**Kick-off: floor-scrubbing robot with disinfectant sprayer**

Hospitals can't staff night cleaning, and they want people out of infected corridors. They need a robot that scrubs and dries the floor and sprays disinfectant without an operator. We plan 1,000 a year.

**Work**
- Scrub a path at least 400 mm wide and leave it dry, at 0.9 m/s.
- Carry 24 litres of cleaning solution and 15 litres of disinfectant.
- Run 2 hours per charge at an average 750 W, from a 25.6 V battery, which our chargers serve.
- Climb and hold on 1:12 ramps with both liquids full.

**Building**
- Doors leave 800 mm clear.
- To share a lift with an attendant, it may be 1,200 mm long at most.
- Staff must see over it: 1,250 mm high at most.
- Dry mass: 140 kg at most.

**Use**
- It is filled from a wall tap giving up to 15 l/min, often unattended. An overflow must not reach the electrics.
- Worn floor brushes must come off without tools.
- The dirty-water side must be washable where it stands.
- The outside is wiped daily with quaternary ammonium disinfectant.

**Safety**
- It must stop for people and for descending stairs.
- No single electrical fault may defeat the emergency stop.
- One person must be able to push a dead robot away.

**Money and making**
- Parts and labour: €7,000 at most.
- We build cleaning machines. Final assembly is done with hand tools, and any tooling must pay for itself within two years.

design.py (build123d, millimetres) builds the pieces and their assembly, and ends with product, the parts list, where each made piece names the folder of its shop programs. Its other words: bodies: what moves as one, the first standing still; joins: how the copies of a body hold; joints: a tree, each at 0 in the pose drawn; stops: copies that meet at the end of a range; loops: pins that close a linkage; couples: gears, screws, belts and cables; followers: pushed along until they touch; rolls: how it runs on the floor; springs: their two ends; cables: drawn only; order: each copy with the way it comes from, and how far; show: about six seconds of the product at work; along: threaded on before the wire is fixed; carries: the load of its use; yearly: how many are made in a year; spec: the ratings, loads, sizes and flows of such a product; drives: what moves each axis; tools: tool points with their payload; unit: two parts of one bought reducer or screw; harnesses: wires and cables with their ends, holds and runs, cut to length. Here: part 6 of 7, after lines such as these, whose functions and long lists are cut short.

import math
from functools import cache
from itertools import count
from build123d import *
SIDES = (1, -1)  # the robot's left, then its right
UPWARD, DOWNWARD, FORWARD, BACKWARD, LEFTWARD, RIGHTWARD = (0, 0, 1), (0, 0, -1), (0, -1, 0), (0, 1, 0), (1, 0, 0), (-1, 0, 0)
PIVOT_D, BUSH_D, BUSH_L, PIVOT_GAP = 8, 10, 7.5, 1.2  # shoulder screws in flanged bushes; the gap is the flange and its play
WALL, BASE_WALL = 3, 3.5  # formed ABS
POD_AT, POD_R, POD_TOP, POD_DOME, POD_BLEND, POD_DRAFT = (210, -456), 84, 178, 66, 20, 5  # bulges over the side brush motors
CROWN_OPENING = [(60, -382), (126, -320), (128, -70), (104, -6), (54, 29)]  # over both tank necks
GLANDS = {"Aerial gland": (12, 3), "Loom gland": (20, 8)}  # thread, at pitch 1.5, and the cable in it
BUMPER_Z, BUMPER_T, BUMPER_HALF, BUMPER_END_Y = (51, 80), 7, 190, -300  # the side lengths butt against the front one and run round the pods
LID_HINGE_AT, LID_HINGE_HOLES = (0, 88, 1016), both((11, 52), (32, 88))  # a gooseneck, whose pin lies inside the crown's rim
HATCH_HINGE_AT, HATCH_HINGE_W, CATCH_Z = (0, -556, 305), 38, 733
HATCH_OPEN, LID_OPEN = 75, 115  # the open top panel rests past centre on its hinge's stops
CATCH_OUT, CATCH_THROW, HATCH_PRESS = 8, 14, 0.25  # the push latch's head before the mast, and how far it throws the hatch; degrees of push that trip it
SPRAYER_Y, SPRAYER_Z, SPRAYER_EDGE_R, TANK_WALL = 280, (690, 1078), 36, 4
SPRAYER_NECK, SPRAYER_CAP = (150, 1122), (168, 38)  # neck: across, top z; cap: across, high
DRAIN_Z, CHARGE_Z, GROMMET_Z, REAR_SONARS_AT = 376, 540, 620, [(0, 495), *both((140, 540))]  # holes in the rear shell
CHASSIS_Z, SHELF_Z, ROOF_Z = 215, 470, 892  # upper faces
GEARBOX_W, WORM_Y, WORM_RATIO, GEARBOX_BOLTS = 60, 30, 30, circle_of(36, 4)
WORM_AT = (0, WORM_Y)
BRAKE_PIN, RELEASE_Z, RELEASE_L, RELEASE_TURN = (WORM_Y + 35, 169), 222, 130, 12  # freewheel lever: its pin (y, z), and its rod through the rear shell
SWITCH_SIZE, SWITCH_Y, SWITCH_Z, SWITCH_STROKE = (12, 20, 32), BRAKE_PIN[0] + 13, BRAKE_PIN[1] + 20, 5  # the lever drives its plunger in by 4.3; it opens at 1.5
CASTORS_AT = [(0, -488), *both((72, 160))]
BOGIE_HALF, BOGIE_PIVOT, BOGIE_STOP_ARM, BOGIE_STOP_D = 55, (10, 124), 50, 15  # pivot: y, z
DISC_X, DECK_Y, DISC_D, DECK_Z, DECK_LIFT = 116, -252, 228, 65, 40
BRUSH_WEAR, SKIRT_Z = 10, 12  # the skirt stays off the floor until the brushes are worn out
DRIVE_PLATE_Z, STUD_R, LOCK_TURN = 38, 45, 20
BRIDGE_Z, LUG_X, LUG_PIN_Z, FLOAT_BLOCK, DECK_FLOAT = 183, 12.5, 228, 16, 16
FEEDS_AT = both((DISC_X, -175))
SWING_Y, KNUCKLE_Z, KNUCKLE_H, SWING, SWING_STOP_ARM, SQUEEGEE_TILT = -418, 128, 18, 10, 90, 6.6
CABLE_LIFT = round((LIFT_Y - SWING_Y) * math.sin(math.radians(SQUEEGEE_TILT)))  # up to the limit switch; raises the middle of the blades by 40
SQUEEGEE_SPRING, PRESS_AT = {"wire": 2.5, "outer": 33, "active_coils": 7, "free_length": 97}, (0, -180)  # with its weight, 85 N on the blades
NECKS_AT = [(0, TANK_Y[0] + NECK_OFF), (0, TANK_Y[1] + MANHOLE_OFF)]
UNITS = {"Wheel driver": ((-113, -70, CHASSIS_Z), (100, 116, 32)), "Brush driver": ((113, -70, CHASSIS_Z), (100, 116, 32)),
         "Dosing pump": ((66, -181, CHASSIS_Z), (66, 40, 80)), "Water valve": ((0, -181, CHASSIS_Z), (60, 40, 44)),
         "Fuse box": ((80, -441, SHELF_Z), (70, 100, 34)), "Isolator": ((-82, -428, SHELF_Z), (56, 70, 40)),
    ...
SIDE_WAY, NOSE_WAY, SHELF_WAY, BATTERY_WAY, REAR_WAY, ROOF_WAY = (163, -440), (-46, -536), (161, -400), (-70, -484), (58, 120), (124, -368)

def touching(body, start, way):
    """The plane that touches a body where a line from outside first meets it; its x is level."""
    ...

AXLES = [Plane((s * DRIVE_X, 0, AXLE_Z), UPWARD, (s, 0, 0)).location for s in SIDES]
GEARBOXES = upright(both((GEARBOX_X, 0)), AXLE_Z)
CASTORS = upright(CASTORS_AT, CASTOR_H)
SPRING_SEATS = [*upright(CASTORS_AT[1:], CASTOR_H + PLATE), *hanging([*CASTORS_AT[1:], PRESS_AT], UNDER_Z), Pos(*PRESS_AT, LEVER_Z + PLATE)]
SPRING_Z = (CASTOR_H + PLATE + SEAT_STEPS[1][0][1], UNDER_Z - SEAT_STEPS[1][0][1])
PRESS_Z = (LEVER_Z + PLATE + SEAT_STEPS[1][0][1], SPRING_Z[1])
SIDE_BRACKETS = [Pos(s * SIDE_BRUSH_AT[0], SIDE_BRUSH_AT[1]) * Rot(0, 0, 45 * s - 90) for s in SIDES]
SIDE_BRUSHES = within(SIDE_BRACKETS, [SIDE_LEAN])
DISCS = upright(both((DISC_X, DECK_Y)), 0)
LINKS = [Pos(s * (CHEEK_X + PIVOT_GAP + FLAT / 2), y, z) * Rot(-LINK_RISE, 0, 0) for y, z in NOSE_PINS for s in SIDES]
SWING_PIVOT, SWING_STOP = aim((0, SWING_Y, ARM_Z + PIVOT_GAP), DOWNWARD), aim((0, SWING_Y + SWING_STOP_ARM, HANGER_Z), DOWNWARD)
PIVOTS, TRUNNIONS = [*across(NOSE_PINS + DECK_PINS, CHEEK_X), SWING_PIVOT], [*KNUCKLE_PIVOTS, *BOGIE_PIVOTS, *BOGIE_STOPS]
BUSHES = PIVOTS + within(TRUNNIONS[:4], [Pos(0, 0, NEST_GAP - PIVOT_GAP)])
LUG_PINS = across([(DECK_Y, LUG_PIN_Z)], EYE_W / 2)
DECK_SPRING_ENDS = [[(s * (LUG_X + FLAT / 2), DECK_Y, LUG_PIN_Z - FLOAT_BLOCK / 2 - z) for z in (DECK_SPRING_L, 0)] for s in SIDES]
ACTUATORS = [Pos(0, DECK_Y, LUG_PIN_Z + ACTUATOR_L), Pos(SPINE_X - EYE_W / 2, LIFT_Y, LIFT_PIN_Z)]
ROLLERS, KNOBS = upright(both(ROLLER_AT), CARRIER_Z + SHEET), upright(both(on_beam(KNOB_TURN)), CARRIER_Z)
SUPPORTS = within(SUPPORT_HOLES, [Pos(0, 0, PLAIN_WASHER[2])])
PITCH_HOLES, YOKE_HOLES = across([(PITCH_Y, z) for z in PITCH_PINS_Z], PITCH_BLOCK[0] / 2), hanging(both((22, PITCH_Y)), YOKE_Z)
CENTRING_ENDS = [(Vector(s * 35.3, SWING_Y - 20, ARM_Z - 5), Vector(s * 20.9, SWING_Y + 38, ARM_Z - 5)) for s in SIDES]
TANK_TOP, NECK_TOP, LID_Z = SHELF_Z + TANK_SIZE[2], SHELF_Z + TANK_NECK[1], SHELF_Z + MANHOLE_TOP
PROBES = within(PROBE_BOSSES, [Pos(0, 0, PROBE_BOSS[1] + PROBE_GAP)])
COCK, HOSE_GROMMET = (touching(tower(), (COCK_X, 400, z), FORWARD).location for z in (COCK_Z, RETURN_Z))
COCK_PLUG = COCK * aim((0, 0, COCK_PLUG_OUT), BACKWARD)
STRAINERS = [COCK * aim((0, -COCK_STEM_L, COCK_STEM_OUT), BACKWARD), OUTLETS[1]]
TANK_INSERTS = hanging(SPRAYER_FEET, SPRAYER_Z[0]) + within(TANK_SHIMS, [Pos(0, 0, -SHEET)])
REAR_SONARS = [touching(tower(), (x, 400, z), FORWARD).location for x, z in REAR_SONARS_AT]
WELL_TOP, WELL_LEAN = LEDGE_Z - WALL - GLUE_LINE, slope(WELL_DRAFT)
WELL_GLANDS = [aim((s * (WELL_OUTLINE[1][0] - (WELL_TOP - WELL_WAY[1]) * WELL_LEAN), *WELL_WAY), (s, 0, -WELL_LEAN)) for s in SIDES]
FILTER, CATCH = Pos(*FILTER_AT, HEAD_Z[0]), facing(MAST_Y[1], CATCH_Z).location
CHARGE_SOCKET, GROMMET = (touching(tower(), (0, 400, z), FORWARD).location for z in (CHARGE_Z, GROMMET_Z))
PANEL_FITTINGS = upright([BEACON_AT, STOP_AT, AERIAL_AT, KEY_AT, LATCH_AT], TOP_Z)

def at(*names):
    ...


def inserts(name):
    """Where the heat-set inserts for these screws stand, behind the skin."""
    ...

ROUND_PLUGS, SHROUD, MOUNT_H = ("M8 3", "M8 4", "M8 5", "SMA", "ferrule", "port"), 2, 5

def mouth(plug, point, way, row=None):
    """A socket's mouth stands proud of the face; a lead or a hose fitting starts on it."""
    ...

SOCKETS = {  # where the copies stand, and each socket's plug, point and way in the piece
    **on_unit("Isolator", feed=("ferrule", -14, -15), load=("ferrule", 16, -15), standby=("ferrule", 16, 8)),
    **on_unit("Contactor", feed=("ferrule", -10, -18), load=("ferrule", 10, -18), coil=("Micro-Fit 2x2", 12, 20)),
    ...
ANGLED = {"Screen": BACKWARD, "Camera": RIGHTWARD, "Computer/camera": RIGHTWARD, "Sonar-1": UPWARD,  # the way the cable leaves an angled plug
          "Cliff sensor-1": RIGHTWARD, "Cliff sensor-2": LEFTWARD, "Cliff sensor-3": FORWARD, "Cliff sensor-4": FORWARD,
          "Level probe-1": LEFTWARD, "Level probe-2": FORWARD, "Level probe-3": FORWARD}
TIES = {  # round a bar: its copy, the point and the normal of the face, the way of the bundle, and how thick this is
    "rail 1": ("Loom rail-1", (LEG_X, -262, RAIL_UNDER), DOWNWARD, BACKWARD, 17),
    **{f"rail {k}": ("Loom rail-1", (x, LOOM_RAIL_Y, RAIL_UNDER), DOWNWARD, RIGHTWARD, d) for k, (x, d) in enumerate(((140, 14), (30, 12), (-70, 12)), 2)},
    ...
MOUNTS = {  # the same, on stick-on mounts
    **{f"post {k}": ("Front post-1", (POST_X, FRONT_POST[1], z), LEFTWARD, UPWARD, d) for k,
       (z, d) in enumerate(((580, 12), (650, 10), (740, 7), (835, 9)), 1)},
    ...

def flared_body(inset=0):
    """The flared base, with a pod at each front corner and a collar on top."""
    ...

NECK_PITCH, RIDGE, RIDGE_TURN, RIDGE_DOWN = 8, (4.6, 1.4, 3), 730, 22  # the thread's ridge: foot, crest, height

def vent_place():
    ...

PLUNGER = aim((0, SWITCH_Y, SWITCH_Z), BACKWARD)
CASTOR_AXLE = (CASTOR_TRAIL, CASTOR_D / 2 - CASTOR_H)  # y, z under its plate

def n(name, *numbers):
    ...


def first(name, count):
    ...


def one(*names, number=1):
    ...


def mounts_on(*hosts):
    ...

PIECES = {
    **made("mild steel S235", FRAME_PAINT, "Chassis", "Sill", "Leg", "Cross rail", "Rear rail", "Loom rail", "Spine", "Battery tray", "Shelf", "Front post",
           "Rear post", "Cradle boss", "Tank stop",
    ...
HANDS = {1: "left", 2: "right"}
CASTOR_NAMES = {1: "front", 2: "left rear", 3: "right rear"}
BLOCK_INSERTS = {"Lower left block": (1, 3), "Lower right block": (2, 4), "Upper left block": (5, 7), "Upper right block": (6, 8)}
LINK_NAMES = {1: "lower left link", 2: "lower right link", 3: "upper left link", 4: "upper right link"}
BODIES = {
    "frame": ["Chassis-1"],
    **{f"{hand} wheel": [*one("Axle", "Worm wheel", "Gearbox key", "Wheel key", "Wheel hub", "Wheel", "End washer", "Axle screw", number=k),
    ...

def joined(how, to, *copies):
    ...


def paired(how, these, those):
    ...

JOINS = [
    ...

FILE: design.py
    *paired("press", ["Outlet elbow-1", *first("Strainer", 2)], ["Outlet stub-1", "Cock body-1", "Outlet stub-2"]),  # a toothed collet bites into the tube
    *paired("clamp", one("Hose clip", "Hose holder", "Exhaust clip"), one("Drain hose", "Drain hose", "Exhaust hose")),
    *paired("press", one("Drain hose", "Exhaust hose", "Neck seal", "Recovery seal"), one("Waste stub", "Suction fan", "Clean tank", "Recovery tank")),
    *paired("weld", first("Probe boss", 3), one("Clean tank", "Recovery tank", "Sprayer tank")),
    *paired("press", one("Vent valve", "Fan cuff"), one("Sprayer tank", "Suction fan")),
    *paired("press", one("Hose plug", "Overflow hose"), one("Drain hose", "Well drain")), ["Inlet deflector-1", "Standpipe-1", "rests"],
    *joined("press", "Pipe ring-1", "Standpipe-2", "Filter head-1"),
    ["Drain cap-1", "Drain stub-1", "press"], ["Filter sleeve-1", "Filter cage-1", "press"], ["Filter cover-1", "Filter head-1", "weld"],  # on a hot plate
    *joined("press", "Hatch arm-1", *first("Arm insert", 2)), ["Hatch clip-1", "Hatch pin-1", "snap"], ["Clevis clip-1", "Clevis pin-1", "snap"],
    *[join for name, numbers in BLOCK_INSERTS.items() for join in joined("press", f"{name}-1", *n("Block insert", *numbers))],
    ["Splash skirt-1", "Deck hood-1", "press"], ["Skirt band-1", "Splash skirt-1", "clamp"],
    *paired("snap", first("Disc brush", 2), first("Drive plate", 2)),
    *[["Filter cage-1", screw, "snap"] for screw in first("Filter screw", 3)],
    *joined("snap", "Rear shell-1", "Charge socket-1", *first("Grommet", 2), *first("Rear sonar", 3)), ["Socket cap-1", "Charge socket-1", "press"],
    *joined("glue", "Fill well-1", *one("Crown", "Drain cover", "Neck seal", "Recovery seal")),
    *joined("glue", "Base cover-1", *one("Mouth liner", "Front bumper", "Left bumper", "Right bumper")),
    *joined("glue", "Front shell-1", "Recess liner-1", "Ranger pane-1"),
    *joined("glue", "Roof plate-1", *one("Tank pad", "Recovery pad")),
    *paired("glue", one("Depth pane", "Catch pad", "Catch magnet", "Panel gasket", "Screen", "Well drain"),
            one("Hatch", "Hatch", "Catch pad", "Crown", "Top panel", "Drain cover")),
    *paired("glue", one("Battery pad", "Beam gasket"), one("Battery strap", "Squeegee carrier")),
    *paired("press", one("Tank gasket", "Sprayer gasket", "Recovery gasket"), one("Filler cap", "Sprayer cap", "Recovery lid")),
    *paired("glue", first("Tie mount", len(MOUNTS)), [host for host, *_ in MOUNTS.values()]),
]


def way_of(place):
    return Plane(place).z_dir


def hinge(name, on, moves, point, axis, **more):
    return {"name": name, "type": "hinge", "on": on, "moves": moves, "at": point, "axis": axis, **more}


def spinner(name, on, point, axis):
    return hinge(name, on, name, point, axis)


BOGIE_SWING = math.degrees((BOGIE_STOP_D - PIVOT_D) / BOGIE_STOP_ARM)  # the castors rise 26, or 17 when backing; the foot of a 1:12 ramp takes 17 and 12

JOINTS = [
    *[spinner(f"{hand} wheel", "frame", AXLES[k - 1].position, LEFTWARD) for k, hand in HANDS.items()],
    *[spinner(f"{hand} rotor", "frame", GEARBOXES[k - 1].position + Vector(WORM_AT), UPWARD) for k, hand in HANDS.items()],
    *[hinge(f"{hand} freewheel", "frame", f"{hand} freewheel", GEARBOXES[k - 1].position + Vector(0, *BRAKE_PIN), RIGHTWARD, range=[0, RELEASE_TURN],
            holds_by=one("Wheel brake", "Brake lever", number=k)) for k, hand in HANDS.items()],
    *[{"name": f"{hand} plunger", "type": "slide", "on": "frame", "moves": f"{hand} plunger", "at": (GEARBOXES[k - 1] * PLUNGER).position, "axis": BACKWARD,
       "range": [0, SWITCH_STROKE]} for k, hand in HANDS.items()],
    hinge("rear suspension", "frame", "bogie", (0, *BOGIE_PIVOT), LEFTWARD, range=[0, BOGIE_SWING]),
    *[hinge(f"{name} castor swivel", "bogie" if k > 1 else "frame", f"{name} castor fork", CASTORS[k - 1].position, UPWARD) for k,
      name in CASTOR_NAMES.items()],
    *[spinner(f"{name} castor wheel", f"{name} castor fork", CASTORS[k - 1].position + Vector(0, *CASTOR_AXLE), LEFTWARD) for k, name in CASTOR_NAMES.items()],
    *[spinner(f"{hand} side brush", "frame", SIDE_BRUSHES[k - 1].position, way_of(SIDE_BRUSHES[k - 1])) for k, hand in HANDS.items()],
    hinge("deck actuator", "frame", "deck actuator", ACTUATORS[0].position, LEFTWARD),
    {"name": "deck lift", "type": "slide", "on": "deck actuator", "moves": "deck rod", "at": (0, DECK_Y, LUG_PIN_Z), "axis": UPWARD,
     "range": [-BRUSH_WEAR, DECK_LIFT], "after": {"deck float": 0}},
    *[spinner(name, "frame", LINKS[k - 1].position, LEFTWARD) for k, name in LINK_NAMES.items()],
    hinge("deck pin", LINK_NAMES[1], "deck", PIVOTS[4].position, LEFTWARD),
    {"name": "deck float", "type": "slide", "on": "deck", "moves": "float block", "at": LUG_PINS[0].position, "axis": DOWNWARD, "range": [0, DECK_FLOAT],
     "after": {"deck lift": 0}},
    {"name": "right deck float", "type": "slide", "on": "deck", "moves": "right float block", "at": LUG_PINS[1].position, "axis": DOWNWARD, "range": [0, DECK_FLOAT],
     "after": {"deck lift": 0}},
    *[spinner(f"{hand} disc", "deck", DISCS[k - 1].position, UPWARD) for k, hand in HANDS.items()],
    {"name": "squeegee lift", "type": "slide", "on": "frame", "moves": "squeegee rod", "at": ACTUATORS[1].position, "axis": UPWARD, "range": [0, CABLE_LIFT]},
    hinge("squeegee tilt", "frame", "knuckle", (0, SWING_Y, KNUCKLE_Z), LEFTWARD, range=[0, SQUEEGEE_TILT]),
    hinge("squeegee swing", "knuckle", "squeegee", SWING_PIVOT.position, UPWARD, range=[-SWING, SWING]),
    *[spinner(f"{hand} wall roller", "squeegee", ROLLERS[k - 1].position, UPWARD) for k, hand in HANDS.items()],
    *[spinner(f"{hand} support wheel", "squeegee", SUPPORTS[k - 1].position, LEFTWARD) for k, hand in HANDS.items()],
    hinge("hatch", "frame", "hatch", HATCH_HINGE_AT, LEFTWARD, range=[-HATCH_PRESS, HATCH_OPEN],
          holds_by="hand"),  # its magnet holds on the push latch, which throws it open when it is pressed; its stay catches it
    {"name": "hatch plunger", "type": "slide", "on": "frame", "moves": "hatch plunger", "at": CATCH.position, "axis": FORWARD, "range": [-2, CATCH_THROW]},
    hinge("top panel", "frame", "top panel", LID_HINGE_AT, RIGHTWARD, range=[0, LID_OPEN], holds_by=one("Hinge fixed leaf", "Hinge moving leaf"),
          after={"panel latch": 90}),
    hinge("panel latch", "top panel", "panel latch", PANEL_FITTINGS[4].position, UPWARD, range=[0, 90], holds_by=one("Latch housing", "Latch plug")),
    *[{"name": name, "type": "screw", "on": "frame", "moves": name, "at": point, "axis": UPWARD, "pitch": NECK_PITCH, "range": [0, 900], "comes_out": True, **more}
      for name, point, more in (("sprayer cap", (0, SPRAYER_Y, SPRAYER_NECK[1]), {}),
                                ("filler cap", (*NECKS_AT[0], NECK_TOP), {"after": {"panel latch": 90, "top panel": LID_OPEN}}))],
    {"name": "recovery lid", "type": "slide", "on": "frame", "moves": "recovery lid", "at": (*NECKS_AT[1], LID_Z), "axis": UPWARD, "range": [0, 80], "comes_out": True,
     "holds_by": "hand", "after": {"panel latch": 90, "top panel": LID_OPEN}},
    hinge("solution cock", "frame", "solution cock", COCK_PLUG.position, way_of(COCK_PLUG), range=[0, 90], holds_by=one("Cock body", "Cock plug")),
]


def step(copies, way=None, travel=60, **more):
    return {"put": [copies] if isinstance(copies, str) else copies, **({"from": way, "travel": travel} if way else {}), **more}


def group(name, *steps, way=None, travel=300, **more):
    return [{"group": name, "steps": list(steps)}, step("@" + name, way, travel, **more)]


def fit(name, *numbers, places=None, back=False):
    """Puts copies in along their own axes: the screws of that name, or what stands at these places."""
    places, ways = places or at(name), {}
    for k in numbers or range(1, len(places) + 1):
        ways.setdefault(tuple(round(v, 4) * (-1 if back else 1) for v in way_of(places[k - 1])), []).append(f"{name}-{k}")
    return [step(copies, way, 30) for way, copies in ways.items()]


def fit_half(name, k):
    count = len(at(name)) // 2
    return fit(name, *range(count * (k - 1) + 1, count * k + 1))


def fit_units(*names, path=((0, 0, 60),)):
    return [step(one(*names), path=path), step(n("Unit screw", *[2 * list(UNITS).index(name) + k for name in names for k in (1, 2)]), path=path)]


def stick_mounts(*hosts):
    return [step(f"Tie mount-{k}", normal, 20) for k, (host, _, normal, *_) in enumerate(MOUNTS.values(), 1) if host in hosts]


def bushes(*numbers):
    return fit("Pivot bush", *numbers, places=BUSHES, back=True)


def pivots(*numbers):
    return fit("Pivot screw", *numbers, places=PIVOTS)


def trunnions(*numbers):
    return fit("Trunnion screw", *numbers, places=TRUNNIONS)


def seats(*numbers):
    return [s for name in ("Spring seat", "Seat washer", "Seat screw") for s in fit(name, *numbers, places=SPRING_SEATS)]


def castor(k):
    return step(one("Castor plate", "Castor fork", "Castor wheel", number=k), DOWNWARD)


def drive_steps(k):
    out = way_of(AXLES[k - 1])
    return group(
        f"{HANDS[k]} drive",
        step(one("Wheel gearbox", "Worm wheel", "Wheel rotor", "Wheel stator", "Wheel brake", "Brake lever", "Wheel encoder", number=k)),
        step(f"Drive bracket-{k}", out),
        *group(f"{HANDS[k]} axle", step(f"Axle-{k}"), step(one("Bearing inner ring", "Bearing outer ring", number=2 * k - 1), -out, 90),
               step(one("Bearing inner ring", "Bearing outer ring", number=2 * k), out, 70), step(f"Bearing housing-{k}", out, 90),
               step(f"Bearing circlip-{k}", -out, 70), step(one("Gearbox key", "Wheel key", number=k), UPWARD), way=out, travel=90),
        *fit_half("Gearbox screw", k),
        *[step(f"{name}-{k}", out) for name in ("Lip seal", "Wheel hub", "End washer", "Axle screw")], way=DOWNWARD, travel=120)


def side_brush_steps(k):
    up = way_of(SIDE_BRUSHES[k - 1])
    return [step(f"Side bracket-{k}", DOWNWARD), *fit_half("Side bracket screw", k),
            step(one("Side motor", "Side shaft", number=k), path=[up * 25, Plane(SIDE_BRACKETS[k - 1]).x_dir * 100]), *fit_half("Side motor screw", k),
            *group(f"{HANDS[k]} brush", step(f"Side hub-{k}"), step(f"Side brush-{k}", -up), way=-up, travel=30), *fit("Side brush screw", k)]


def probe_steps(k):
    return [step(f"{name}-{k}", way_of(PROBES[k - 1]), travel) for name, travel in (("Probe boss", 30), ("Probe gasket", 30), ("Level probe", 380))]


def disc_steps(k):
    return [*group(f"{HANDS[k]} disc motor", step(one("Disc motor", "Disc shaft", number=k)), step(f"Disc key-{k}", LEFTWARD), way=UPWARD),
            *fit_half("Disc motor screw", k),
            *group(f"{HANDS[k]} disc hub", step(f"Disc hub-{k}"), step(f"Drive plate-{k}", DOWNWARD), way=DOWNWARD, travel=70),
            step(f"End washer-{k + 2}", DOWNWARD), *fit("Disc hub screw", k),
            step(f"Disc brush-{k}", DOWNWARD, turn={"at": DISCS[k - 1].position, "axis": UPWARD, "angle": -SIDES[k - 1] * LOCK_TURN})]

ORDER = [
    # the welded chassis
    step("Chassis-1"), step(first("Sill", 2), DOWNWARD), step(first("Leg", 6) + ["Battery tray-1"], UPWARD),
    step(first("Cross rail", 2) + ["Rear rail-1"], UPWARD),
    *group("spine", step("Spine-1"), step("Actuator nut-1", LEFTWARD, 20), way=UPWARD, travel=60),
    step("Loom rail-1", path=[(0, 0, -20), (420, 0, 0)]),
    step(first("Tube nut", 4) + first("Chassis grommet", 3), UPWARD),
    *fit_units("Dosing pump", "Water valve", path=[(0, 0, 92), (0, -420, 0)]), step(first("Cliff sensor", 2), DOWNWARD),
    *stick_mounts("Chassis-1", "Leg-4", "Leg-5"),
    *fit("Sensor screw", 11, 12, 13, 14), *seats(3, 4, 5),
    # nose, deck and squeegee
    *group("nose", step("Nose bracket-1"), *bushes(10, 11), castor(1), *fit("Castor screw", 1, 2, 3, 4), step(one("Low lidar base", "Low lidar window"), UPWARD),
           *fit("Lidar screw", 3, 4), way=DOWNWARD, travel=30), *fit("Nose screw"),
    *group("deck", step("Deck plate-1"), step("Deck bridge-1", UPWARD), step(first("Deck lug", 2), UPWARD), step(first("Feed fitting", 2), UPWARD),
           *[step(f"Deck spring-{k}", path=[(0, 0, 15), (s * 25, 0, 0)]) for k, s in zip(HANDS, SIDES)],
           *[step(f"Float block-{k}", path=[(-s * 8, 0, 0), (0, 0, 40)]) for k, s in zip(HANDS, SIDES)],
           step(first("Feed nut", 2) + ["Deck hood-1"], DOWNWARD), step(first("Hood washer", 6), DOWNWARD), *fit("Hood screw"),
           step("Splash skirt-1", DOWNWARD), step("Skirt band-1", DOWNWARD), way=DOWNWARD),
    step(one("Lift actuator", "Actuator rod"), path=[(0, -29, 0), (-20, 0, 0), (0, 0, 300)]), step("Actuator pin-1", RIGHTWARD),
    step("Clevis pin-1", RIGHTWARD, 45), step("Clevis clip-1", UPWARD, 15),
    step(one("Lift actuator", "Actuator rod", number=2), path=[(0, 60, 0), (0, 0, 300)]), *fit("Actuator screw"),
    *group("squeegee", step("Squeegee carrier-1"),
           *[s for k, hand in HANDS.items() for s in group(f"{hand} tip", step(f"{hand.title()} tip-1"), *fit("Support washer", k, places=SUPPORTS),
                                                           *fit("Support wheel", k, places=SUPPORTS), step(f"Wall roller-{k}", UPWARD),
                                                           *fit("Roller screw", k, k + 2, places=ROLLERS + SUPPORTS),
                                                           *fit("Roller nut", k, k + 2, places=ROLLERS + SUPPORTS, back=True), way=UPWARD, travel=60)],
           *fit("Tip screw"), step("Beam gasket-1", UPWARD),
           *group("yoke", step("Squeegee yoke-1"), step("Port gasket-1", UPWARD), step(one("Pitch block", "Suction port"), UPWARD), *fit("Yoke screw"),
                  *fit("Port screw"), way=UPWARD, travel=60),
           *[step(first(name, 2), UPWARD) for name in ("Slip bush", "Breakaway washers", "Breakaway stud")],
           step("Squeegee arm-1", UPWARD), *fit("Pitch washer", places=PITCH_HOLES), *fit("Pitch screw"), *bushes(9),
           step("Knuckle-1", UPWARD), step("Thrust pad-2", DOWNWARD), *pivots(9), step("Thrust pad-1", UPWARD),
           *group("lever", step("Lift lever-1"), step("Hanger boss-1", DOWNWARD), *seats(6), way=UPWARD), *fit("Lever screw"),
           step("Thrust washer-1", DOWNWARD), step("Hanger pin-1", DOWNWARD), step(first("Post nut", 2), DOWNWARD), *fit("Spring post"),
           step(first("Centring spring", 2), DOWNWARD, 30), step("Squeegee spring-1", UPWARD), path=[(0, 0, -15), (0, 400, 0)]), *trunnions(1, 2),
    *[s for k, name in LINK_NAMES.items()
      for s in group(name, step(f"Deck link-{k}"), *bushes(k, k + 4), way=way_of(PIVOTS[k - 1]), travel=60) + pivots(k, k + 4)],
    *disc_steps(1), *disc_steps(2),
    *group("blades", step("Squeegee beam-1"), step("Front blade-1", FORWARD), step("Front strip-1", FORWARD), step("Rear blade-1", BACKWARD),
           step("Rear strip-1", BACKWARD), *fit("Blade screw"), way=DOWNWARD, travel=40), *fit("Squeegee knob", places=KNOBS),
    # running gear
    *drive_steps(1), *drive_steps(2), *fit("Drive bracket screw"), *fit("Wheel", places=AXLES), *fit("Wheel screw"),
    *[s for k, hand in HANDS.items() for s in group(f"{hand} switch", step(f"Switch bracket-{k}"), step(one("Release switch", "Switch plunger", number=k), LEFTWARD),
                                                    *fit_half("Switch screw", k), way=BACKWARD, travel=100)], *fit("Switch bracket screw"),
    *group("bogie", step("Bogie-1"), *seats(1, 2), castor(2), castor(3), *fit("Castor screw", *range(5, 13)),
           *group("hanger", step("Bogie hanger-1"), *bushes(12, 13), way=UPWARD, travel=60), *trunnions(3, 4, 5, 6),
           step(first("Bogie spring", 2), UPWARD), way=DOWNWARD, travel=120), *fit("Hanger screw"),
    *side_brush_steps(1), *side_brush_steps(2),
    # lower bay
    step("Battery-1", path=[(0, 0, 32), (0, -300, 0)]), *group("strap", step("Battery strap-1"), step("Battery pad-1", DOWNWARD), way=UPWARD),
    *fit("Strap screw"), *fit_units("Wheel driver", "Brush driver", "Charge diode", path=[(0, 0, 120), (0, 30, 0), (0, 0, 200)]),
    step(first("Collar standoff", 8), UPWARD),
    # tower
    *group("tower", step("Shelf-1"), step(first("Front post", 2) + first("Rear post", 2) + first("Tank stop", 4), UPWARD),
           step(first("Cradle boss", 4), BACKWARD),
           step([*n("Tube nut", 5, 6, 7, 8), *first("Large grommet", 3), "Small grommet-1"], UPWARD),
           step(first("Fan mount", 3) + mounts_on("Shelf-1"), DOWNWARD), *group("fan", step("Suction fan-1"), step("Fan cuff-1", UPWARD), way=DOWNWARD),
           *fit("Fan screw"), way=UPWARD, travel=150), *fit("Frame screw", 1, 2, 3, 4, 9, 10),
    *group("clean tank", step("Clean tank-1"), step("Outlet stub-1", DOWNWARD), *probe_steps(1), way=UPWARD, travel=450),
    step("Outlet elbow-1", DOWNWARD, 20),
    *group("recovery tank", step("Recovery tank-1"), step([*first("Standpipe", 2), "Waste stub-1"], DOWNWARD, 420), step(first("Tank rib", 2), DOWNWARD),
           *probe_steps(2), way=UPWARD, travel=470),
    step("Exhaust clip-1", BACKWARD, 20), step("Exhaust hose-1", in_place="threaded"),
    step("Hose clip-1", path=[(0, 0, -30), (0, 200, 0)]), step(one("Tank pad", "Recovery pad"), UPWARD), step("Roof plate-1", UPWARD), *fit("Frame screw", 5, 6, 7, 8),
    step(first("Roof grommet", 2), UPWARD),
    # the base cover passes the standing tower
    *group("base", step("Base cover-1"), step("Front bumper-1", FORWARD), step("Left bumper-1", (1, -1, 0)), step("Right bumper-1", (-1, -1, 0)),
           path=[(0, 0, 380), (0, 45, 0), (0, 0, 550)]), *fit("Collar screw"),
    *group("mouth", step("Mouth liner-1"), step(n("Sonar", 3, 4), FORWARD), *fit("Mouth screw"), way=FORWARD, travel=90),
    *[s for name, numbers in BLOCK_INSERTS.items()
      for s in group(name.lower(), step(f"{name}-1"), *fit("Block insert", *numbers, places=inserts("Shell screw")), way=UPWARD, travel=60)],
    step(["Camera bracket-1", *first("Crown standoff", 4)], UPWARD),
    step(first("Block washer", 8), UPWARD), *fit("Block screw"), *fit("Sensor bracket screw", 3, 4),
    *fit_units("Computer", "Router", "Safety relay", "Converter"),
    # boards and sensors
    *[step(mounts_on(f"Front post-{k}"), (s, 0, 0)) for k, s in zip(HANDS, SIDES)], step(first("Rivet nut", 4), FORWARD, 30),
    step("Electronics panel-1", FORWARD, 30), *fit("Panel screw"), *fit_units("Fuse box", "Isolator", "Contactor", "Precharge relay", path=[(0, 0, 60), (0, -200, 0)]),
    step(first("Board standoff", 12), FORWARD, 20), step(one("Power board", "Control board"), FORWARD), *fit("Board screw"),
    *group("mast", step("Sensor mast-1"), step(mounts_on("Sensor mast-1"), BACKWARD), step(one("Push latch", "Push plunger"), FORWARD),
           step("Push latch nut-1", BACKWARD), path=[(0, 0, 72), (0, -150, 0)]), *fit("Mast screw", 3, 4),
    *fit("Mast screw", 1, 2), step(mounts_on("Roof plate-1"), UPWARD), step(mounts_on(*n("Tank stop", 2, 4)), RIGHTWARD),
    step(mounts_on(*first("Rear post", 2)), BACKWARD), step(mounts_on("Electronics panel-1"), FORWARD),
    *group("cliff", step("Cliff saddle-1"), step("Forward cliff sensor-1", LEFTWARD), step("Forward cliff sensor-2", RIGHTWARD), *fit("Cliff screw"),
           way=FORWARD), *fit("Saddle screw"),
    step([*one("Hinge bracket", "Depth camera", "Infrared ranger", "Camera"), *first("Sonar", 2)], FORWARD, 80), *fit("Sensor bracket screw", 5, 6),
    *fit("Sensor screw", *range(1, 11)),
    *group("hatch arm", step("Hatch arm-1"), *fit("Arm insert", places=inserts("Hatch screw")), way=FORWARD, travel=60), step("Hatch pin-1", RIGHTWARD),
    step("Hatch clip-1", UPWARD, 15),
    *group("lidar", step("Lidar bracket-1"), step(one("Lidar base", "Lidar window", "Lidar cap"), UPWARD), *fit("Lidar screw", 1, 2), way=FORWARD),
    *fit("Sensor bracket screw", 1, 2),
    # rear shell and sprayer
    step(first("Release rod", 2), BACKWARD, 30), step(first("Release nut", 2), BACKWARD, RELEASE_L),
    step("Overflow hose-1", in_place="threaded"),
    *group("rear shell", step("Rear shell-1"), *[step(copy, way_of(CHARGE_SOCKET)) for copy in one("Charge socket", "Socket cap")],
           *fit("Grommet", places=[GROMMET, HOSE_GROMMET]), *fit("Rear sonar", places=REAR_SONARS), step(one("Cock body", "Cock plug"), way_of(COCK)),
           step("Cock nut-1", -way_of(COCK)), step("Strainer-1", -way_of(STRAINERS[0]), 20), way=BACKWARD, travel=450),
    *fit("Shell screw", 1, 2, 5, 6), step(first("Release knob", 2), BACKWARD, 30),
    *group("cradle", step("Cradle-1"), step(["Spray pump-1", *n("Cliff sensor", 3, 4), *mounts_on("Cradle-1")], DOWNWARD), *fit("Pump screw"),
           *fit("Sensor screw", 15, 16, 17, 18), step("Hose holder-1", FORWARD), *fit("Holder screw"), step("Nozzle-1", BACKWARD),
           step("Nozzle nut-1", FORWARD, 15), way=BACKWARD), *fit("Cradle screw"), step("Cradle mat-1", UPWARD),
    *group("sprayer", step("Sprayer tank-1"), step("Drain stub-1", RIGHTWARD), step("Outlet stub-2", DOWNWARD),
           *fit("Tank insert", places=TANK_INSERTS), *probe_steps(3), step("Vent valve-1", way_of(vent_place())), step("Drain cap-1", RIGHTWARD),
           way=UPWARD), step(first("Sprayer shim", 2), UPWARD, 90),
    *[s for name in ("Sprayer washer", "Sprayer screw") for s in (step(first(name, 4), DOWNWARD, 150), *fit(name, 5, 6, places=TANK_INSERTS))],
    *group("sprayer cap", step("Sprayer cap-1"), step("Sprayer gasket-1", DOWNWARD), way=UPWARD, travel=40, lead=NECK_PITCH,
           at=(0, SPRAYER_Y, SPRAYER_NECK[1])),
    step("Strainer-2", DOWNWARD), step("Drain hose-1", in_place="threaded"), step("Hose plug-1", UPWARD),
    # crown and top panel
    step("Lid bracket-1", UPWARD), *fit("Lid bracket screw"), step(one("Hinge fixed leaf", "Hinge moving leaf"), UPWARD), *fit("Hinge screw", 3, 4),
    *group("crown", step("Fill well-1"), step("Drain cover-1", DOWNWARD), step("Well drain-1", DOWNWARD),
           *[step(f"{name}{part}-1", way_of(place) * s, 30) for name, place in zip(GLANDS, WELL_GLANDS) for part, s in (("", -1), (" ring", 1), (" nut", 1))],
           step(mounts_on("Fill well-1"), UPWARD), step("Crown-1", UPWARD), way=UPWARD, travel=120), *fit("Crown screw"),
    step(one("Panel gasket", "Neck seal", "Recovery seal"), UPWARD, 90), step("Inlet deflector-1", UPWARD, 220),
    *group("filter", step("Filter head-1"), step("Pipe ring-1", UPWARD), step("Filter cover-1", UPWARD), *fit("Filter screw"),
           *group("cage", step("Filter cage-1"), step("Filter sleeve-1", DOWNWARD, 110), step("Float ball-1", UPWARD, 110), way=DOWNWARD, travel=30,
                  turn={"at": FILTER.position, "axis": UPWARD, "angle": -LOCK_TURN}), way=UPWARD, travel=290),
    *group("filler cap", step("Filler cap-1"), step("Tank gasket-1", DOWNWARD), path=[(0, 0, 3 * NECK_PITCH), (0, 0, 100)], lead=NECK_PITCH, at=(*NECKS_AT[0], NECK_TOP)),
    *group("recovery lid", step("Recovery lid-1"), step("Recovery gasket-1", DOWNWARD), way=UPWARD, travel=100),
    *group("top panel", step("Top panel-1"), step(one("Beacon", "Stop button", "Aerial", "Key switch", "Latch housing", "Latch plug", "Screen"), UPWARD),
           step([*first("Panel nut", 5), *mounts_on("Top panel-1")], DOWNWARD), step("Latch cam-1", DOWNWARD), *fit("Latch screw"),
           turn={"at": (0, CROWN_OPENING[0][1], WELL_TOP), "axis": LEFTWARD, "angle": 8}, path=[(0, 16, 0), (0, 0, 80)]),  # its cam is tucked under the ledge
    *fit("Hinge screw", 1, 2),
    # front shell and hatch
    *group("front shell", step("Front shell-1"), step("Recess liner-1", FORWARD, 160), step("Ranger pane-1", FORWARD), way=FORWARD, travel=450),
    *fit("Shell screw", 3, 4, 7, 8),
    *group("hatch", step("Hatch-1"), step("Depth pane-1", FORWARD), step("Catch pad-1", BACKWARD), step("Catch magnet-1", BACKWARD), way=FORWARD),
    *fit("Hatch screw"),
]


# ======== Wiring and hoses
#
# Rails
#   BAT      battery, 25.6 V (29.2 V full), 80 A fuse, through the isolator; about 30 A at work, 62 A with every load at its rating
#   DRIVE    BAT through the contactor, which closes 1 s after the precharge relay; fused 30 A slow (wheels), 20 A (discs), 15 A (fan) and 7.5 A (power board)
#   STANDBY  BAT ahead of the contactor; fused 20 A (charge diode), 5 A (converter) and 3 A (precharge)
#   CHARGE   from the socket through an ideal diode: its contacts are dead without the charger
#   24 VK    converter, 2.5 A: safety relay, field outputs, coils, brakes and beacon. The key's second pole switches the converter, and so the whole robot, off
#   12 V     converter, 5 A: computer, and through its ports router, lidars, cameras and screen
#   5 V      converter, 3 A: control board, sonars, ranger and cliff sensors
#   5 VP     power board, 0.5 A: its controller and the level probes; each board makes its own 3.3 V
#   The power wires are silicone. In the loom AWG12 bears 31 A and AWG14 23 A; the battery's 16 mm2 bear 100 A.
# Loads and inputs
#   wheel motors, 11 A, 26 A for 3 s   wheel driver     motor leads
#   Hall sensors, encoders             wheel driver     feedback leads
#   brakes                             safety relay     signal loom: the relay gives the plus and the driver the minus, so either can close them
#   disc motors, 8 A                   brush driver     main loom; a jerk backward drops the brushes
#   suction fan, 12.5 A                its own driver   main loom, started by the power board
#   side motors, pumps and valve       power board      main loom, a low-side switch and a resettable fuse each; the right side motor is wired in reverse
#   lift actuators                     power board      main loom, one DRV8871 each
#   level probes, charge interlock     power board      main loom
#   front sonars, ranger, nose cliff   control board    signal loom
#   forward cliff sensors              control board    cliff leads
#   rear sonars, rear cliff sensors    control board    rear sensor loom
#   drivers and power board            control board    CAN: signal loom, driver link and board link
#   stop button, key and beacon        safety relay     lid loom
#   low lidar's protective field       safety relay     signal loom, which brings 24 VK to its two outputs; the field is 700 deep at 1 m/s
#   freewheel levers' switches         safety relay     signal loom
#   safe torque off, two channels      safety relay     signal loom
#   bumpers, in series                 safety relay     signal loom and bumper links; they guard creeping along walls. Anything but 8.1 kOhm, open or bridged, is a stop
#   contactor and precharge relay      safety relay     main loom; the mirror contact must close before a reset, so a welded contactor bars the start
# Stops
#   Latched: stop button, a bumper or a freewheel lever. Torque off, brakes and contactor all fall; the key resets them, and the computer runs on.
#   Self-resetting: the protective field. Torque off and brakes fall, DRIVE and the suction stay on, and the robot goes on 2 s after the field is clear.
#   The computer slows down for what the lidars see further off, so the brakes seldom close at speed.
# Every plug under the chassis, under the cradle or on a tank is sealed: M8 on jacketed cable, Superseal or Deutsch.

HEAVY, USB, ETHERNET, COAX, HOSE = "16 mm2 silicone", ("USB cable", 4), ("Cat6", 5), ("coax", 3), ("PU hose 8x5", 8)
CAN_CABLE, ENCODER_CABLE, CAN = ("3x0.25 screened twisted cable", 4.5), ("8x0.14 screened cable", 5.4), ("CANH", "CANL", "GND")
FIELD_CABLE, SENSOR_CABLE, SWITCH_CABLE = ("4x0.14 PUR cable", 3.8), ("3x0.14 PUR cable", 3.5), ("2x0.14 PUR cable", 3.5)
COLOURS = ("red", "blue", "white", "yellow", "green", "grey", "brown")


def end_of(key):
    """An end is written "Piece-copy/socket"; the first copy and a unit's only socket go without."""
    copy, _, socket = key.partition("/")
    name, _, k = copy.partition("-")
    if name.endswith("board"):
        return {"board": f"{name}-1", "ref": socket, "keyed": "label"}
    places, sockets = SOCKETS[name]
    plane, plug = Plane(places[int(k or 1) - 1] * mouth(*sockets[socket]).location), sockets[socket][0]
    return {"on": f"{name}-{k or 1}", "by": plug.replace("port", "fitting"), "at": plane.origin, "out": plane.z_dir, "row": plane.x_dir, "keyed": "label",
            **({"exit": ANGLED[key], "row": plane.z_dir.cross(Vector(ANGLED[key]))} if key in ANGLED else {})}


def tie(key):
    host, point, normal, way, d = {**TIES, **MOUNTS}[key]
    if key in MOUNTS:
        host, point = f"Tie mount-{list(MOUNTS).index(key) + 1}", Vector(point) + Vector(normal) * MOUNT_H
    return {"tie": host, "at": Vector(point) + Vector(normal) * d / 2, "along": way}


def gland_hold(name):
    plane = Plane(WELL_GLANDS[list(GLANDS).index(name)]).offset(-13)
    return {"by": f"{name}-1", "at": plane.origin, "along": -plane.z_dir}


def fork(point, way):
    return {"at": point, "along": way}


def covered(cover, *via):
    return {"via": list(via), "cover": cover}


def harness(name, after, runs, *links, **holds):
    """Each link is (from, to, wire or cable, amps, nets...); the pins of an end are taken in turn."""
    keys = dict.fromkeys(key for run in runs for key in (run["via"] if isinstance(run, dict) else run) if isinstance(key, str))
    holds.update({key: tie(key) for key in keys if key in TIES or key in MOUNTS})
    pins, wires, cables = {key: count(1) for key in keys}, [], []
    for a, b, kind, amps, *nets in links:
        cores = [[net, str(next(pins[a])), str(next(pins[b])), "black" if net == "GND" else colour, amps] for net, colour in zip(nets, COLOURS)]
        if isinstance(kind, str):
            wires += [[net, f"{a}.{p}", f"{b}.{q}", f"{kind} {colour}", amps] for net, p, q, colour, _ in cores]
        else:
            cables.append({"kind": kind[0], "d": kind[1], "from": a, "to": b, **({"cores": cores} if cores else {"amps": amps})})
    return {"name": name, "after": after, "ends": {key: end_of(key) for key in keys if key not in holds}, "holds": holds, "runs": runs, "wires": wires,
            "cables": cables}


def lead(name, after, run, *link, **holds):
    return harness(name, after, [run], (run[0], run[-1], *link), **holds)


def sensed(plug, sensor, net, kind=SENSOR_CABLE):
    return plug, sensor, kind, 0.05, "+5VP" if plug.startswith("Power") else "+5V", "GND", net


def pod_tape(s):
    wall = touching(flared_body(BASE_WALL), (s * POD_AT[0], POD_AT[1], BUMPER_Z[1]), (s, -1, 0))
    return {"by": "tape", "on": "Base cover-1", "at": wall.offset(-1.8).origin, "along": wall.x_dir}


FRAME_DONE, ALL_DONE = "Sensor bracket screw-2", "Hinge screw-2"
HARNESSES = [
    harness("Battery leads", FRAME_DONE,
            [["Battery", 140, "split"], ["split", 120, (-85, -462, 548), "Isolator/feed"], ["split", 220, (-35, -484, 545), (45, -478, 550), "Fuse box/minus"]],
            ("Battery", "Isolator/feed", HEAVY, 50, "BAT"), ("Battery", "Fuse box/minus", HEAVY, 50, "GND"), split=fork((*BATTERY_WAY, 485), UPWARD)),
    lead("Isolator link", FRAME_DONE, ["Isolator/load", 93, "Contactor/feed"], HEAVY, 50, "STANDBY"),
    lead("Contactor link", FRAME_DONE, ["Contactor/load", 97, "Fuse box/feed"], HEAVY, 50, "DRIVE"),
    lead("Standby link", FRAME_DONE, ["Isolator/standby", 165, (0, -432, 550), "Fuse box/standby"], HEAVY, 20, "STANDBY"),
    harness("Main loom", FRAME_DONE,
            [covered("ties", "Fuse box/drives", 160, (131, -425, 560), "drop"), ["Fuse box/wheels", 175, (136, -440, 565), "drop"], ["post 1", 120, "drop"],
             covered("ties", "post 1", 75, "post 2", 95, "post 3", 100, "post 4"),
             ["Fuse box/boards", 90, (112, -400, 545), "post 1"], ["Contactor/coil", 165, (60, -416, 548), (110, -396, 548), "post 1"],
             covered("sleeve", "Precharge relay/power", 225, (-25, -404, 522), (60, -402, 520), (110, -392, 535), "post 1"),
             ["Power board/J1", 105, (110, -420, 610), "post 1"], ["Power board/J2", 120, (112, -420, 635), "post 1"],
             ["Power board/J3", 95, (110, -420, 675), "post 2"], ["Power board/J4", 105, (110, -420, 700), "post 3"],
             ["Lidar base", 270, (55, -402, 772), (85, -402, 745), (115, -380, 772), "post 4"],
             ["post 4", 110, (120, -364, 890), "Computer/lidar"], ["post 4", 125, (116, -376, 895), "Computer/supply"],
             covered("ties", "post 4", 152, (128, -362, 895), "roof 1", 136, "roof 2", 185, (140, -135, 903), (80, -138, 902), "roof 3"),
             ["roof 2", 140, (166, -125, 935), (155, -100, 962), "Converter/power"],
             ["roof 3", 100, (-42, -160, 918), "Safety relay/supply"], ["roof 3", 70, "Level probe-1"],
             ["roof 3", 175, (-70, -128, 900), (-112, -100, 900), "roof 7", 90, "Level probe-2"],
             covered("ties", "drop", 225, (163, -390, 420), (166, -335, 388), "rail 1", 95, "rail 2", 115, "rail 3", 105, "rail 4", 145, "rail 5"),
             ["drop", 380, (163, -410, 420), (*SIDE_WAY, 215), (195, -446, 175), "Side motor-1"],
             ["rail 5", 395, (-166, -335, 380), (-SIDE_WAY[0], SIDE_WAY[1], 215), (-195, -446, 175), "Side motor-2"],
             ["rail 2", 220, (70, -250, 375), "Disc motor-1"], ["rail 4", 220, (-160, -245, 365), "Disc motor-2"],
             ["rail 2", 190, (105, -150, 350), "Brush driver/power"], ["rail 3", 200, (42, -160, 385), (38, -70, 373), "Suction fan"],
             ["rail 2", 160, (60, -185, 365), "Dosing pump/motor"], ["rail 3", 220, (-45, -170, 350), (-50, -170, 270), "Water valve/coil"],
             ["rail 4", 200, (-112, -150, 365), (-130, -112, 320), "Wheel driver/supply"], ["rail 4", 95, (-98, -225, 390), "Lift actuator-1"],
             ["rail 4", 95, (-98, -168, 390), "Lift actuator-2"],
             covered("braid", "rail 1", 250, (186, -200, 385), (160, -130, 415), "shelf", 270, (150, 15, 450), (115, 75, 420), (72, 115, 385), "leg", 85, (58, 116, 468),
                     "rear 1", 70, "rear 2"),
             covered("ties", "shelf", 255, (150, -100, 420), (175, -80, 320), "Charge diode/power"),
             ["rear 1", 95, (30, 104, 540), "Charge socket/power"], ["rear 1", 115, (20, 100, 548), "Charge socket/interlock"],
             covered("sleeve", "rear 2", 190, (5, 125, 617), (0, 160, GROMMET_Z), "tail"),
             ["tail", 55, "Spray pump/motor"], ["tail", 52, "Level probe-3"]],
            ("Fuse box/wheels", "Wheel driver/supply", "AWG12 silicone", 23, "WHEELS", "GND"),
            ("Fuse box/drives", "Brush driver/power", "AWG14 silicone", 16, "DISCS", "GND"),
            ("Fuse box/drives", "Suction fan", "AWG14 silicone", 12.5, "FAN", "GND"),
            ("Fuse box/drives", "Charge diode/power", "AWG14 silicone", 15, "CHARGE", "GND"),
            ("Charge diode/power", "Charge socket/power", "AWG14 silicone", 15, "CHARGER", "GND"),
            ("Fuse box/boards", "Power board/J1", "AWG16", 7, "+24V", "GND"), ("Fuse box/boards", "Converter/power", "AWG20", 4, "STANDBY", "GND"),
            ("Fuse box/boards", "Precharge relay/power", "AWG20", 0.3, "PRECHARGE_IN", "PRECHARGE_OUT"),
            ("Converter/power", "Computer/supply", "AWG20", 4, "+12V", "GND"), ("Converter/power", "Power board/J4", "AWG22", 0.8, "+5V", "GND"),
            ("Converter/power", "Safety relay/supply", "AWG20", 1.4, "+24VK", "GND"),
            ("Safety relay/supply", "Contactor/coil", "AWG22", 0.3, "COIL", "COIL_RETURN", "MIRROR_OUT", "MIRROR_BACK"),
            ("Safety relay/supply", "Precharge relay/power", "AWG22", 0.05, "PRECHARGE_COIL", "PRECHARGE_RETURN"),
            *[("Brush driver/power", f"Disc motor-{k}", "AWG16 silicone", 8, f"DISC{k}_A", f"DISC{k}_B") for k in HANDS],
            *[("Power board/J2", f"Lift actuator-{k}", "AWG20 silicone", 1.2, f"LIFT{k}_A", f"LIFT{k}_B") for k in HANDS],
            ("Power board/J2", "Side motor-1", "AWG20 silicone", 1.1, "SIDE1_24V", "SIDE1"),
            ("Power board/J2", "Side motor-2", "AWG20 silicone", 1.1, "SIDE2", "SIDE2_24V"),
            ("Power board/J2", "Dosing pump/motor", "AWG20 silicone", 0.7, "DOSE_24V", "DOSE"),
            ("Power board/J2", "Water valve/coil", "AWG20 silicone", 0.2, "VALVE_24V", "VALVE"),
            ("Power board/J3", "Spray pump/motor", "AWG20 silicone", 1.7, "SPRAY_24V", "SPRAY"), sensed("Power board/J3", "Level probe-3", "LEVEL3"),
            ("Power board/J3", "Charge socket/interlock", "AWG24", 0.01, "CHARGING", "GND"), ("Power board/J3", "Suction fan", "AWG20", 0.01, "FAN_RUN"),
            *[sensed("Power board/J4", f"Level probe-{k}", f"LEVEL{k}") for k in HANDS], ("Lidar base", "Computer/lidar", ETHERNET, 0.4),
            drop=fork((*SHELF_WAY, 490), DOWNWARD), tail=fork((32, 212, 630), BACKWARD)),
    harness("Signal loom", FRAME_DONE,
            [covered("ties", "signal 1", 120, "signal 2", 160, "signal 3"), ["Control board/J2", 125, (-114, -418, 636), "signal 2"],
             ["Control board/J3", 170, (-110, -418, 605), "signal 1"],
             covered("ties", "signal 1", 305, (-SHELF_WAY[0], SHELF_WAY[1], 470), (-168, -340, 408), "rail 6", 180, (-200, -200, 395), "side", 245, (-172, -15, 300),
                     (-168, 30, 238), "floor 1", 170, (-125, 69, 224), (-60, 74, 224), "floor 2"),
             ["side", 150, (-175, -76, 335), "Wheel driver/bus"], ["side", 160, (-175, -58, 330), "Wheel driver/safe"],
             ["side", 205, (-160, -20, 335), "Wheel brake-2"], ["floor 2", 200, (58, 50, 255), (72, 8, 305), "Wheel brake-1"],
             ["floor 1", 95, (-118, 70, 238), "Release switch-2"], ["floor 2", 155, (95, 70, 232), "Release switch-1"],
             ["signal 3", 105, (-118, -374, 892), "Computer/depth"], ["signal 3", 118, (-118, -360, 892), "Computer/scanner"],
             ["signal 3", 138, (-122, -357, 900), "Computer/serial"],
             ["signal 3", 140, (-128, -366, 895), "roof 4", 55, "Safety relay/edge"], ["roof 4", 55, "Safety relay/drive"],
             ["signal 2", 205, (-112, -400, 725), (-45, -425, 730), "Sonar-2"],
             covered("braid", "signal 2", 275, (-125, -410, 620), (-60, -480, 610), "mast 1", 100, "mast 2", 120, "mast 3", 160, (-44, -512, 275),
                     (*NOSE_WAY, 225), "chin"),
             ["mast 1", 47, "Sonar-1"], ["mast 2", 100, (-38, -492, 412), "Depth camera"], ["mast 3", 95, (-8, -495, 280), "Infrared ranger"],
             ["chin", 165, (-20, -490, 170), (5, -465, 140), "Low lidar base"], ["chin", 140, (-35, -495, 150), (-20, -475, 125), "Low lidar base/field"],
             ["chin", 120, (-68, -532, 172), (-76, -495, 160), "Sonar-4"], ["chin", 100, (-70, -538, 175), "Cliff sensor-2"],
             ["chin", 190, (-66, -537, 120), (-88, -535, 78), "Front bumper/loop"], ["chin", 95, (-20, -538, 178), "nose"],
             ["nose", 135, (70, -532, 185), (76, -495, 160), "Sonar-3"], ["nose", 100, "Cliff sensor-1"]],
            *[sensed("Control board/J2", f"Sonar-{k}", f"SONAR{k}") for k in (1, 2, 3, 4)], sensed("Control board/J2", "Infrared ranger", "RANGE", "AWG26"),
            *[sensed("Control board/J2", f"Cliff sensor-{k}", f"CLIFF{k}") for k in HANDS],
            ("Control board/J3", "Wheel driver/bus", CAN_CABLE, 0.05, *CAN),
            ("Control board/J3", "Computer/serial", "AWG26", 0.01, "HOST_TX", "HOST_RX", "GND"),
            ("Control board/J3", "Safety relay/edge", "AWG26", 0.01, "STOPPED", "GND"),
            ("Safety relay/edge", "Front bumper/loop", SWITCH_CABLE, 0.02, "EDGE_OUT", "EDGE_BACK"),
            ("Safety relay/edge", "Low lidar base/field", FIELD_CABLE, 0.05, "+24VK", "FIELD1", "GND", "FIELD2"),
            ("Safety relay/drive", "Wheel driver/safe", "AWG24", 0.02, "STO1", "STO2", "GND"),
            *[link for k in HANDS for link in (("Safety relay/drive", f"Wheel brake-{k}", "AWG22", 0.4, f"BRAKE{k}"),
                                               ("Wheel driver/safe", f"Wheel brake-{k}", "AWG22", 0.4, f"BRAKE{k}_RETURN"),
                                               ("Safety relay/drive", f"Release switch-{k}", SWITCH_CABLE, 0.02, f"LEVER{k}_OUT", f"LEVER{k}_BACK"))],
            ("Computer/depth", "Depth camera", USB, 0.7), ("Computer/scanner", "Low lidar base", USB, 0.5), chin=fork((*NOSE_WAY, 196), DOWNWARD)),
    harness("Rear sensor loom", FRAME_DONE,
            [covered("braid", "Control board/J4", 245, (-115, -420, 545), (-150, -370, 520), "stop 1", 215, "stop 2", 145, (-170, 10, 515), "corner", 155,
                     (-110, 90, 640), "rear 3"),
             ["corner", 65, "Rear sonar-3"], ["rear 3", 240, (-12, 100, 600), (-15, 120, 500), "Rear sonar-1"],
             ["rear 3", 125, "rear 4", 165, (105, 85, 600), "Rear sonar-2"],
             covered("sleeve", "rear 3", 185, (-8, 125, 630), (-3, 160, GROMMET_Z + 4), "cradle"),
             *[["cradle", 200, (s * 70, 228, 668), (s * 102, 265, 662), f"Cliff sensor-{k + 2}"] for k, s in zip(HANDS, SIDES)]],
            *[sensed("Control board/J4", f"Rear sonar-{k}", f"SONAR{k + 4}", "AWG26") for k in (1, 2, 3)],
            *[sensed("Control board/J4", f"Cliff sensor-{k}", f"CLIFF{k}") for k in (3, 4)], corner=fork((-145, 55, 570), UPWARD)),
    harness("Cliff leads", FRAME_DONE,
            [["Control board/J5", 105, (-80, -415, 735), "panel"], ["panel", 70, (-55, -394, 812), "Forward cliff sensor-2"],
             ["panel", 195, (-50, -395, 786), (50, -395, 786), (58, -394, 805), "Forward cliff sensor-1"]],
            *[sensed("Control board/J5", f"Forward cliff sensor-{k}", f"AHEAD{k}", "AWG26") for k in HANDS]),
    lead("Board link", FRAME_DONE, ["Power board/J5", 44, "Control board/J1"], "AWG24", 0.5, "+5V", *CAN),
    lead("Driver link", FRAME_DONE, ["Wheel driver/link", 200, (0, -110, 300), "Brush driver/link"], CAN_CABLE, 0.05, *CAN),
    *[lead(f"{hand.title()} motor leads", FRAME_DONE, [f"Wheel driver/motor{k}", length, f"Wheel stator-{k}"], "AWG14 silicone", 11, f"U{k}", f"V{k}", f"W{k}")
      for (k, hand), length in zip(HANDS.items(), (225, 90))],
    *[lead(f"{hand.title()} feedback leads", FRAME_DONE, [f"Wheel driver/feedback{k}", length, f"Wheel encoder-{k}"], ENCODER_CABLE, 0.05, "ENCODER_5V", "GND",
           f"A{k}", f"B{k}", *[f"HALL_{phase}{k}" for phase in "UVW"])
      for (k, hand), length in zip(HANDS.items(), (310, 175))],
    lead("Router cable", FRAME_DONE, ["Computer/router", 95, "Router/lan"], ETHERNET, 0.5),
    lead("Camera cable", FRAME_DONE, ["Camera", 185, (-55, -420, 925), (-30, -399, 912), "Computer/camera"], USB, 0.2),
    *[lead(f"{hand.title()} bumper link", "@base", [f"Front bumper/link{k}", 140, "pod", 165, f"{hand.title()} bumper"], SWITCH_CABLE, 0.02, "EDGE_OUT", "EDGE_BACK",
           pod=pod_tape(s))
      for (k, hand), s in zip(HANDS.items(), SIDES)],
    harness("Lid loom", ALL_DONE,
            [["Safety relay/panel", 60, "riser"], ["Computer/screen", 155, (-155, -305, 920), "riser"],
             ["Converter/enable", 140, (85, -150, 916), "roof 6", 175, (55, -285, 900), "roof 5", 175, (-140, -285, 920), "riser"],
             covered("sleeve", "riser", 120, (-172, -195, 970), "gland", 140, (-85, -150, 980), "well 2", 290, (-108, -5, 981), (-68, 18, 985), "lid 1"),
             covered("braid", "lid 1", 225, (-98, -120, 992), "lid 2", 120, "lid 3"),
             ["lid 1", 120, "Screen"], ["lid 2", 100, (-85, -285, 955), "Key switch"], ["lid 3", 100, (15, -320, 955), "Beacon"],
             ["lid 3", 115, (50, -303, 955), "Stop button"]],
            ("Safety relay/panel", "Stop button", "AWG24 flex", 0.05, "S11", "S12", "S21", "S22"),
            ("Safety relay/panel", "Key switch", "AWG24 flex", 0.05, "KEY", "KEY_ON", "RESET"),
            ("Converter/enable", "Key switch", "AWG24 flex", 0.01, "ENABLE", "GND"),
            ("Safety relay/panel", "Beacon", "AWG24 flex", 0.1, "BEACON", "GND"), ("Computer/screen", "Screen", USB, 0.8),
            riser=fork((-178, -240, 945), (0, 0.7, 0.7)), gland=gland_hold("Loom gland")),
    lead("Aerial lead", ALL_DONE, ["Router/aerial", 125, (168, -205, 968), "gland", 135, (90, -150, 980), "well 1", 280, (110, -5, 980), (68, 20, 985), "lid 4", 200,
                                   (98, -120, 994), "lid 5", 115, (108, -262, 955), "Aerial"], COAX, 0.1, gland=gland_hold("Aerial gland")),
    lead("Tank hose", "@rear shell", ["Outlet elbow", 155, (38, -110, 436), "hose 1", 166, (36, 95, 440), "Cock body"], HOSE, 0),
    lead("Solution hose", "@rear shell", ["Strainer-1", 175, HOSE_GROMMET.position, "hose 2", 320, (28, -60, 340), (55, -145, 348), "Dosing pump/inlet"], HOSE, 0),
    lead("Valve hose", "Water valve-1", ["Dosing pump/outlet", 19, "Water valve/inlet"], HOSE, 0),
    *[lead(f"{hand.title()} feed hose", FRAME_DONE, [f"Water valve/outlet{k}", 375, (s * 62, -186, 325), (*FEEDS_AT[k - 1], CHASSIS_Z), f"Feed fitting-{k}"],
           HOSE, 0)
      for (k, hand), s in zip(HANDS.items(), SIDES)],
    lead("Sprayer hose", "Strainer-2", ["Strainer-2", 126, "Spray pump/inlet"], HOSE, 0),
    lead("Nozzle hose", "Strainer-2", ["Spray pump/outlet", 24, "Nozzle"], HOSE, 0),
]

product = {
    "name": "Floor-scrubbing and disinfection robot",
    "yearly": 1000,
    "pieces": PIECES,
    "bodies": BODIES,
    "joins": JOINS,
    "joints": JOINTS,
    "loops": [*[{"between": [LINK_NAMES[k], "deck"], "at": PIVOTS[k + 3].position, "axis": LEFTWARD} for k in (2, 3, 4)],
              *[{"between": [block, "deck rod"], "at": pin.position, "axis": LEFTWARD} for block, pin in zip(("float block", "right float block"), LUG_PINS)]],
    "couples": [*[{"follows": f"{hand} rotor", "drive": f"{hand} wheel", "ratio": WORM_RATIO, "between": one("Wheel rotor", "Worm wheel", number=k),
                   "unit": True}
                  for k, hand in HANDS.items()],
                {"follows": "squeegee tilt", "drive": "squeegee lift", "ratio": SQUEEGEE_TILT / CABLE_LIFT, "cable": True}],
    "followers": [*[{"joint": f"{hand} plunger", "between": one("Switch plunger", "Brake lever", number=k), "toward": -1} for k, hand in HANDS.items()],
                  {"joint": "hatch plunger", "between": one("Push plunger", "Catch magnet"), "toward": 1}],
    "stops": [*[{"joint": "squeegee swing", "at": s * SWING, "between": ["Squeegee arm-1", "Hanger pin-1"]} for s in SIDES],
              *[{"joint": "rear suspension", "at": end, "between": ["Trunnion screw-5", "Bogie hanger-1"]} for end in (0, BOGIE_SWING)]],
    "springs": [*[{"copy": f"Bogie spring-{k}", "from": ["bogie", (*CASTORS_AT[k], SPRING_Z[0])], "to": ["frame", (*CASTORS_AT[k], SPRING_Z[1])]}
                  for k in HANDS],
                *[{"copy": f"Deck spring-{k}", "from": ["deck", a], "to": [block, b]}
                  for k, block, (a, b) in zip(HANDS, ("float block", "right float block"), DECK_SPRING_ENDS)],
                {"copy": "Squeegee spring-1", "from": ["knuckle", (*PRESS_AT, PRESS_Z[0])], "to": ["frame", (*PRESS_AT, PRESS_Z[1])]},
                *[{"copy": f"Centring spring-{k}", "from": ["knuckle", a], "to": ["squeegee", b]} for k, (a, b) in zip(HANDS, CENTRING_ENDS)]],
